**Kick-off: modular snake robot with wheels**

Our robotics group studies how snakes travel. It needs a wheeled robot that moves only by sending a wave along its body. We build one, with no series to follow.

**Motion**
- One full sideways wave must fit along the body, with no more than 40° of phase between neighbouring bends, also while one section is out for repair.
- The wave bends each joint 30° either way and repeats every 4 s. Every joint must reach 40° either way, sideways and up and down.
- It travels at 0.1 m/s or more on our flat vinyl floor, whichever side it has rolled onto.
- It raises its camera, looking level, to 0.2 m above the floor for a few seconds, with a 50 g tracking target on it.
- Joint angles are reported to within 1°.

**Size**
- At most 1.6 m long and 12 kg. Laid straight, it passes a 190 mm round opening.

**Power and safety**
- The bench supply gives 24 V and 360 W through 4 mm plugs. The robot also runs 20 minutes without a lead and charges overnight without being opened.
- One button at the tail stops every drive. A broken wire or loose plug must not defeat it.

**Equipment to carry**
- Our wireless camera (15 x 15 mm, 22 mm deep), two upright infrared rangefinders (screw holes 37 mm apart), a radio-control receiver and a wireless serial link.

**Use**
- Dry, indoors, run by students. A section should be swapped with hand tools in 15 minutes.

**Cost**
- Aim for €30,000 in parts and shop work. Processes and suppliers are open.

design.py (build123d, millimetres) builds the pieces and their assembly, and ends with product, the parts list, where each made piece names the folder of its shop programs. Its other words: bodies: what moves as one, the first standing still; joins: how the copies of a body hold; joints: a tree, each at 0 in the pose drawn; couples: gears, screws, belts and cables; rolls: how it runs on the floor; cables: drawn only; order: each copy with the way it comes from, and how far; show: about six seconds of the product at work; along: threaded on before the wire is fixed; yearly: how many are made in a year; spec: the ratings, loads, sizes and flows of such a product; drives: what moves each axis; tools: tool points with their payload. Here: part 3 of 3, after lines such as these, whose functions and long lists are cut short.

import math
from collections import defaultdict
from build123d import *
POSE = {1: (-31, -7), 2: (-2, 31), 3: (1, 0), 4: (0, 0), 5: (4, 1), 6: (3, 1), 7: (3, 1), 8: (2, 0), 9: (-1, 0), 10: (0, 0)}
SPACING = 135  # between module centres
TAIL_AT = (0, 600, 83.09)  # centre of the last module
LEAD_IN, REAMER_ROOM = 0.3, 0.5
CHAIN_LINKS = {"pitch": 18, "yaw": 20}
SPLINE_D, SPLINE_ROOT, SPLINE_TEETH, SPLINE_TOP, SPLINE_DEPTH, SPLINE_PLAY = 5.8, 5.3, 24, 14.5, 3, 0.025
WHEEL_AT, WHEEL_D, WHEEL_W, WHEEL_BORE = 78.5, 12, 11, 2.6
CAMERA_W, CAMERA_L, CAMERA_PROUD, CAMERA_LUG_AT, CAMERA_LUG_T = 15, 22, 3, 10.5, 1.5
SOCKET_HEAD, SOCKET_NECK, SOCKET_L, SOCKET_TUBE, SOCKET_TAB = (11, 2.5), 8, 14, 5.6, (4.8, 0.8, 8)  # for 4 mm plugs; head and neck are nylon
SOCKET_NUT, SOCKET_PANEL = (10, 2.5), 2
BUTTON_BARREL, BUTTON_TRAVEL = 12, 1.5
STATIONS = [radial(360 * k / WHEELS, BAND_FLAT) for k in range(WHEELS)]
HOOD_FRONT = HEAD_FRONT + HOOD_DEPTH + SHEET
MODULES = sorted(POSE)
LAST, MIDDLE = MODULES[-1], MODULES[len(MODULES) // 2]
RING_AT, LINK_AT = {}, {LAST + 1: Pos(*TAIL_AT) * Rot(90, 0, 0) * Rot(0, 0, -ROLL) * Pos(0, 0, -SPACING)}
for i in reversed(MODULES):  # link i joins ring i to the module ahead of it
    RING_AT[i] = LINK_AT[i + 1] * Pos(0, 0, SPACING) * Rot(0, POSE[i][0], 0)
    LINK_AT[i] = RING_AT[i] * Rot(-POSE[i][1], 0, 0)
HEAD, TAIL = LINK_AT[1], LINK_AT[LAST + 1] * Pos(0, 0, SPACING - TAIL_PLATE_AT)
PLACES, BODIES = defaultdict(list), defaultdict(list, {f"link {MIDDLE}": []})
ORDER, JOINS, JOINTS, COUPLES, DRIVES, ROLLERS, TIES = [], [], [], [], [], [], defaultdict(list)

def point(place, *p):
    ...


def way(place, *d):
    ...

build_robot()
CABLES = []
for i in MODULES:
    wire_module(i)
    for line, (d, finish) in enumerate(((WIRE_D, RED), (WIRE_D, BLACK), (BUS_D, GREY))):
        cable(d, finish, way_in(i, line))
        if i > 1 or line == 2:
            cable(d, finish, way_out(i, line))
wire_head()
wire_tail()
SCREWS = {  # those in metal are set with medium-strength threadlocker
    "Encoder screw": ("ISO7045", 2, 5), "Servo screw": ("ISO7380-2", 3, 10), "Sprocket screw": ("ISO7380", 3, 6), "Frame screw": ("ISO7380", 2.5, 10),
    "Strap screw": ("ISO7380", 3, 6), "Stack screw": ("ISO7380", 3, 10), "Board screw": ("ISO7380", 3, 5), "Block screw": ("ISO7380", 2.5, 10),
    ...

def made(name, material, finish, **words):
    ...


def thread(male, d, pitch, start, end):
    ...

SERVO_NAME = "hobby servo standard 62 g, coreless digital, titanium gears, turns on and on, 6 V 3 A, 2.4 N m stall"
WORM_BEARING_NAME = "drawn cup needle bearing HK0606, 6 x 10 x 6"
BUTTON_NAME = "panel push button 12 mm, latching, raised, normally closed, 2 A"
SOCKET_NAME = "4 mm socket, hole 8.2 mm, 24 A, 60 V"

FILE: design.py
PIECES = {
    **made("Main ring", "steel C45", "steel"),
    **made("Inner frame", "aluminium 6061-T6", "aluminium"),
    **made("Tongue link", "aluminium 7075-T6", "aluminium"),
    **made("Fork link", "aluminium 7075-T6", "aluminium"),
    **made("Drive pin", "alloy steel 42CrMo4", "steel"),
    **made("Idle pin", "stainless steel 303", "stainless steel"),
    **made("Drive block", "aluminium 6061-T6", "aluminium"),
    **made("Worm sector", "phosphor bronze", "bronze"),
    **made("Worm", "case-hardening steel 16MnCr5", "steel"),
    **made("Worm support", "aluminium 7075-T6", "aluminium"),
    **made("Worm sprocket", "alloy steel 42CrMo4", "steel"),
    **made("Servo sprocket", "alloy steel 42CrMo4", "steel"),
    **made("Battery strap", "aluminium 5052-H32", "aluminium"),
    **made("Guard strip", "aluminium 6061-T6", "aluminium"),
    **made("Girdle band", "PA12", "black plastic"),
    **made("Wheel bracket", "aluminium 5052-H32", "aluminium"),
    **made("Wheel", "acetal (POM)", "black plastic"),
    **made("Wheel axle", "stainless steel 304", "stainless steel", set=True),
    **made("Head mount", "aluminium 7075-T6", "aluminium"),
    **made("Head floor", "PA12", "black plastic"),
    **made("Head box", "aluminium 5052-H32", "aluminium"),
    **made("Nut strip", "aluminium 5052-H32", "aluminium"),
    **made("Camera hood", "aluminium 5052-H32", "aluminium"),
    **made("Tail lug", "aluminium 6061-T6", "aluminium"),
    **made("Tail plate", "aluminium 5052-H32", "aluminium"),
    **made("Controller board", "FR4", "green"),
    **made("Charger board", "FR4", "green"),
    **made("Supply board", "FR4", "green"),
    **made("Encoder board", "FR4", "green"),
    **made("Heat plate", "aluminium 6061-T6", "aluminium"),
    **{name: {"bought": f"{standard} M{d}x{length}", "finish": "zinc steel"} for name, (standard, d, length) in SCREWS.items()},
    "Servo screw": {"bought": "flanged button head socket screw ISO 7380-2 M3 x 10", "material": "steel", "finish": "zinc steel", "grams": 0.8, "threads": thread(True, 3, 0.5, 0, -10)},
    "Set screw": {"bought": "ISO4026 M2.5x5", "finish": "stainless steel"},  # A4, which leaves the magnet's field alone
    "Pivot bearing outer": {"bought": "BEARING 695"},
    "Pivot bearing inner": {"bought": "BEARING 695"},
    "Pivot bush": {"bought": "flanged plain bush 4 x 5.5 x 4, flange 9.5, plastic", "material": "filled pa6 with solid lubricant", "finish": "dark grey plastic", "grams": 0.12},
    "Worm bearing cup": {"bought": WORM_BEARING_NAME, "material": "case-hardened sheet steel", "finish": "steel", "grams": 0.9},
    "Worm bearing needles": {"bought": WORM_BEARING_NAME, "material": "bearing steel 100Cr6 needles in a steel cage", "finish": "steel", "grams": 0.6},
    "Thrust washer": {"bought": "thrust washer 6 x 12 x 1, sintered bronze, oil-filled", "material": "sintered bronze", "finish": "bronze", "grams": 0.56},
    "Encoder magnet": {"bought": "MAGNET 6x2.5"},  # magnetised across its diameter
    "Stop pin": {"bought": "hardened dowel pin 3 m6 x 12, steel, ISO 8734", "material": "hardened steel, 60 HRC", "finish": "ground steel", "grams": 0.67},
    "Cross pin": {"bought": "slotted spring pin ISO 8752 2 x 8, heavy duty, 2.82 kN", "material": "spring steel", "finish": "oiled spring steel", "grams": 0.117, "flexible": True},  # 2.3 across when free
    **{f"{axis.title()} chain": {"bought": f"miniature chain 03C, pitch 4.76, {links} links, 1.8 kN", "material": "steel", "finish": "grey steel", "grams": 0.4 * links} for axis, links in CHAIN_LINKS.items()},
    "Servo case": {"bought": SERVO_NAME, "material": "pa6, glass-filled", "finish": "black plastic", "grams": 61},
    "Servo output": {"bought": SERVO_NAME, "material": "titanium", "finish": "steel", "grams": 1, "threads": thread(False, 3, 0.5, SPLINE_TOP, SPLINE_TOP - 6)},
    "Battery pack": {"bought": "LiFePO4 battery pack 6.6 V 2.3 Ah, two 26650 cells in series, with balancing protection circuit and thermistor", "material": "lithium cells in pvc sleeve", "finish": "white plastic", "grams": 145},
    "Foam pad": {"bought": "self-adhesive foam tape 16 x 1, cut to 48", "material": "foam", "finish": "black foam", "grams": 0.2},
    "Thermal pad": {"bought": "thermal pad 2.5 thick, 6 W/m K, tacky, cut to 5 x 7", "material": "silicone rubber", "finish": "grey rubber", "grams": 0.25},
    "Converter chip": {"bought": "step-down converter chip LM73606, WQFN 4 x 6, 36 V 6 A", "material": "epoxy", "finish": "black plastic", "grams": 0.06},
    "Brake relay": {"bought": "signal relay 10 x 6 x 5.7, surface mount, 5 V coil, two changeover contacts, 2 A", "material": "pbt", "finish": "black plastic", "grams": 0.75},
    "Clinch standoff": {"bought": "STANDOFF M3x4"},
    "Board spacer": {"bought": "round spacer M3 x 3, bore 3.2, outside 6, nylon", "material": "pa6", "finish": "natural white nylon", "grams": 0.07},
    "Bracket rivet": {"bought": "semi-tubular rivet 2.5 x 5, oval head, steel, grips 3.5", "material": "zinc steel", "finish": "zinc steel", "grams": 0.217},
    **{name: {"bought": "cable tie 2.5 x 100, nylon, 80 N", "material": "pa66", "finish": "black nylon", "grams": 0.3, "flexible": True} for name in ("Cable tie", "Frame tie", "Lead tie")},
    "Power plug": {"bought": "XT30 cable plug and socket, keyed, 15 A, for 1 mm2", "material": "pa6 with brass contacts", "finish": "black plastic", "grams": 1.6},
    "Bus plug": {"bought": "wire-to-wire plug and socket 1.25 mm, 6 poles, keyed and latching, 1 A", "material": "pa66 with brass contacts", "finish": "black nylon", "grams": 0.5},
    "Rangefinder": {"bought": "infrared rangefinder 40 to 300 mm, analogue, 5 V 33 mA", "material": "abs", "finish": "black plastic", "grams": 3.6},
    "Lead bush": {"bought": "flanged nylon bush 3.5 x 5 x 4, flange 6.5", "material": "pa6", "finish": "natural white nylon", "grams": 0.07},
    "Camera": {"bought": "wireless camera module 15 x 15, 5.8 GHz, 5 to 8 V 100 mA", "material": "abs", "finish": "black plastic", "grams": 9},
    "Camera standoff": {"bought": "hexagon standoff M2 x 10, female-female, 4 across flats, brass", "material": "brass", "finish": "brass", "grams": 0.98, "threads": thread(False, 2, 0.4, 0, 5) + thread(False, 2, 0.4, 10, 5)},
    "Radio receiver": {"bought": "radio control receiver 2.4 GHz, pulse train output, 5 V 30 mA", "material": "abs", "finish": "black plastic", "grams": 4},
    "Wireless link": {"bought": "Bluetooth serial module, 5 V 40 mA", "material": "FR4", "finish": "blue plastic", "grams": 2},
    "Plus socket": {"bought": SOCKET_NAME, "material": "pa6", "finish": "red plastic", "grams": 0.61, "threads": thread(True, SOCKET_NECK, 0.75, 0, -SOCKET_L)},
    "Minus socket": {"bought": SOCKET_NAME, "material": "pa6", "finish": "black plastic", "grams": 0.61, "threads": thread(True, SOCKET_NECK, 0.75, 0, -SOCKET_L)},
    "Socket contact": {"bought": SOCKET_NAME, "material": "brass, nickel-plated", "finish": "nickel", "grams": 2.17},
    "Socket nut": {"bought": SOCKET_NAME, "material": "brass, nickel-plated", "finish": "nickel", "grams": 0.77, "threads": thread(False, SOCKET_NECK, 0.75, -SOCKET_PANEL - SOCKET_NUT[1], -SOCKET_PANEL)},
    "Off button": {"bought": BUTTON_NAME, "material": "stainless steel 304", "finish": "stainless steel", "grams": 5, "threads": thread(True, BUTTON_BARREL, 0.75, 0, -12)},
    "Off button cap": {"bought": BUTTON_NAME, "material": "pa6", "finish": "red plastic", "grams": 0.8},
    "Button nut": {"bought": "panel nut M12 x 0.75, 14 across flats", "material": "nickel brass", "finish": "nickel", "grams": 1.1, "threads": thread(False, BUTTON_BARREL, 0.75, 0, 3)},
}


# ================================================================ the gait

WAVE, LAG, STEER = 30, 36, 2  # each module's bend, its phase lag (one wave along the body), and the common offset that steers
MOMENTS, SWELL, STEP = 24, 6, 28  # moments of one wave, moments in which it swells, travel in each at full swell


def standing(ring):
    """How high a ring's centre is when its lowest wheel touches the floor."""
    up = Vector(way(ring.inverse(), 0, 0, 1))
    tilts = [(station.z_dir.dot(up), station.x_dir.dot(up)) for station in STATIONS]
    return max(WHEEL_AT * out + WHEEL_D / 2 * math.sqrt(1 - a * a) + (WHEEL_W / 2 - LEAD_IN) * abs(a) for out, a in tilts)


def lying(bends, lift=0):
    """The joints' values that keep the wheels on the floor with these bends about the vertical; the first module may rise."""
    moves, heights = {}, defaultdict(lambda: TAIL_AT[2])
    for side, chain in 3 * [(1, range(MIDDLE - 1, 0, -1)), (-1, range(MIDDLE, LAST + 1))]:  # each round improves the heights
        link = LINK_AT[MIDDLE]
        ahead = Vector(way(link, 0, 0, 1)[:2]).normalized()
        for i in chain:
            centre, ahead = link * Pos(0, 0, SPACING * (side > 0)), ahead.rotate(Axis.Z, side * bends[i])
            slope = Vector(0, 0, side * (heights[i - side] - centre.position.Z) / SPACING)
            d = Vector(way(link.inverse(), *(ahead + slope)))
            if side > 0:
                yaw, pitch = math.degrees(math.atan2(d.X, d.Z)), math.degrees(math.asin(d.Y))
                ring = centre * Rot(0, yaw, 0)
                link = ring * Rot(-pitch, 0, 0)
            else:
                yaw, pitch = -math.degrees(math.asin(d.X)), -math.degrees(math.atan2(d.Y, d.Z))
                ring = centre * Rot(pitch, 0, 0)
                link = ring * Rot(0, -yaw, 0) * Pos(0, 0, -SPACING)
            heights[i] = standing(ring) + 0.1
            moves |= {f"yaw {i}": round(yaw - POSE[i][0], 2), f"pitch {i}": round(pitch - POSE[i][1] + lift * {1: -0.5, 2: 1}.get(i, 0), 2)}
    return moves


SHOW, travelled = [], 0
for k in range(1, MOMENTS + SWELL + 1):
    swell, lift = min(1, k / SWELL, (MOMENTS + SWELL + 1 - k) / SWELL), POSE[2][1] * max(0, 1 - k / 4)
    travelled += STEP * swell**2
    bends = {i: STEER + swell * WAVE * math.sin(math.radians(360 * k / MOMENTS - LAG * i)) for i in MODULES}
    SHOW.append({"move": {**lying(bends, lift), "roll": round(travelled)}, "seconds": 0.5 if k == 1 else 0.17, "steady": True})
SHOW.append({"move": lying({i: 35 if i == 1 else STEER for i in MODULES}, lift=35), "seconds": 1.2})

product = {
    "name": "Wheeled snake robot",
    "yearly": 1,  # a laboratory's research robot
    "pieces": PIECES,
    "bodies": BODIES,
    "joins": JOINS,
    "joints": JOINTS,
    "couples": COUPLES,
    "drives": DRIVES,
    "tools": [{"on": "Camera-1", "at": point(HEAD, 0, 0, HOOD_FRONT + CAMERA_PROUD), "payload_kg": 0.05}],  # a tracking target
    "rolls": {"along": [0, -1, 0], "wheels": ROLLERS},
    # Grease: a clinging synthetic gear grease, NLGI 2, on worms, sectors, thrust washers, needles and chains, and a trace on each wheel's axle; renew it every 20 running hours
    # Rails
    #   24 V, from a bench supply limited to 15 A: tail sockets, then red and black wire of 1 mm2 from supply board to supply board; a 3 A fuse and a diode on each
    #   6.6 V, 6 A: each module's two cells, by their lead, a 6 A fuse, a relay and a diode; the charger board gives them 0.77 A from 24 V
    #   6 V, 6 A: each supply board's converter, from 24 V when that is there and from the cells when not; 5 V, 0.5 A: each controller
    #   Brake relay: its coil lies across the converter's output, in series with a small transistor that RUN holds on, so that after a stop
    #   no sinking motor can keep it pulled in. Pulled in, one contact turns on a transistor that passes 6 V to the servos;
    #   dropped, that contact turns the transistor off and the other shorts the servos' line to ground
    #   The thin leads to controller, bus and charger each have a 1 A fuse. Sockets stand on the boards; only the plugs at the couplings are drawn
    # Servos, 3 A each: own driver; 6 V and the controller's pulse from the supply board by the yellow leads
    # Encoders: 5 V and an analogue input of the controller by the red leads
    # Bus, grey: CAN pair, RUN, ground, from the first module alone 6 V for the head, and from the last module FEED for the button
    # Head: rangefinders on its controller's analogue inputs, receiver on its pulse input, Bluetooth on its serial port, camera on the bus's 6 V
    # Off button: its closed contact joins FEED to RUN, which holds every converter and relay on. Pressing it, a broken core or a loose plug stops
    #   the drives beyond the break, while charging goes on. The axes have no brakes but their own shorted motors
    # To start: release the button, then apply 24 V anew for a moment; releasing it alone starts nothing
    "cables": CABLES,
    "order": ORDER,
    "show": SHOW,
    "spec": {"grams": 9850, "volts": 24, "watts": 360},  # ten modules of 960 g; head, tail and the outside supply are estimates
}
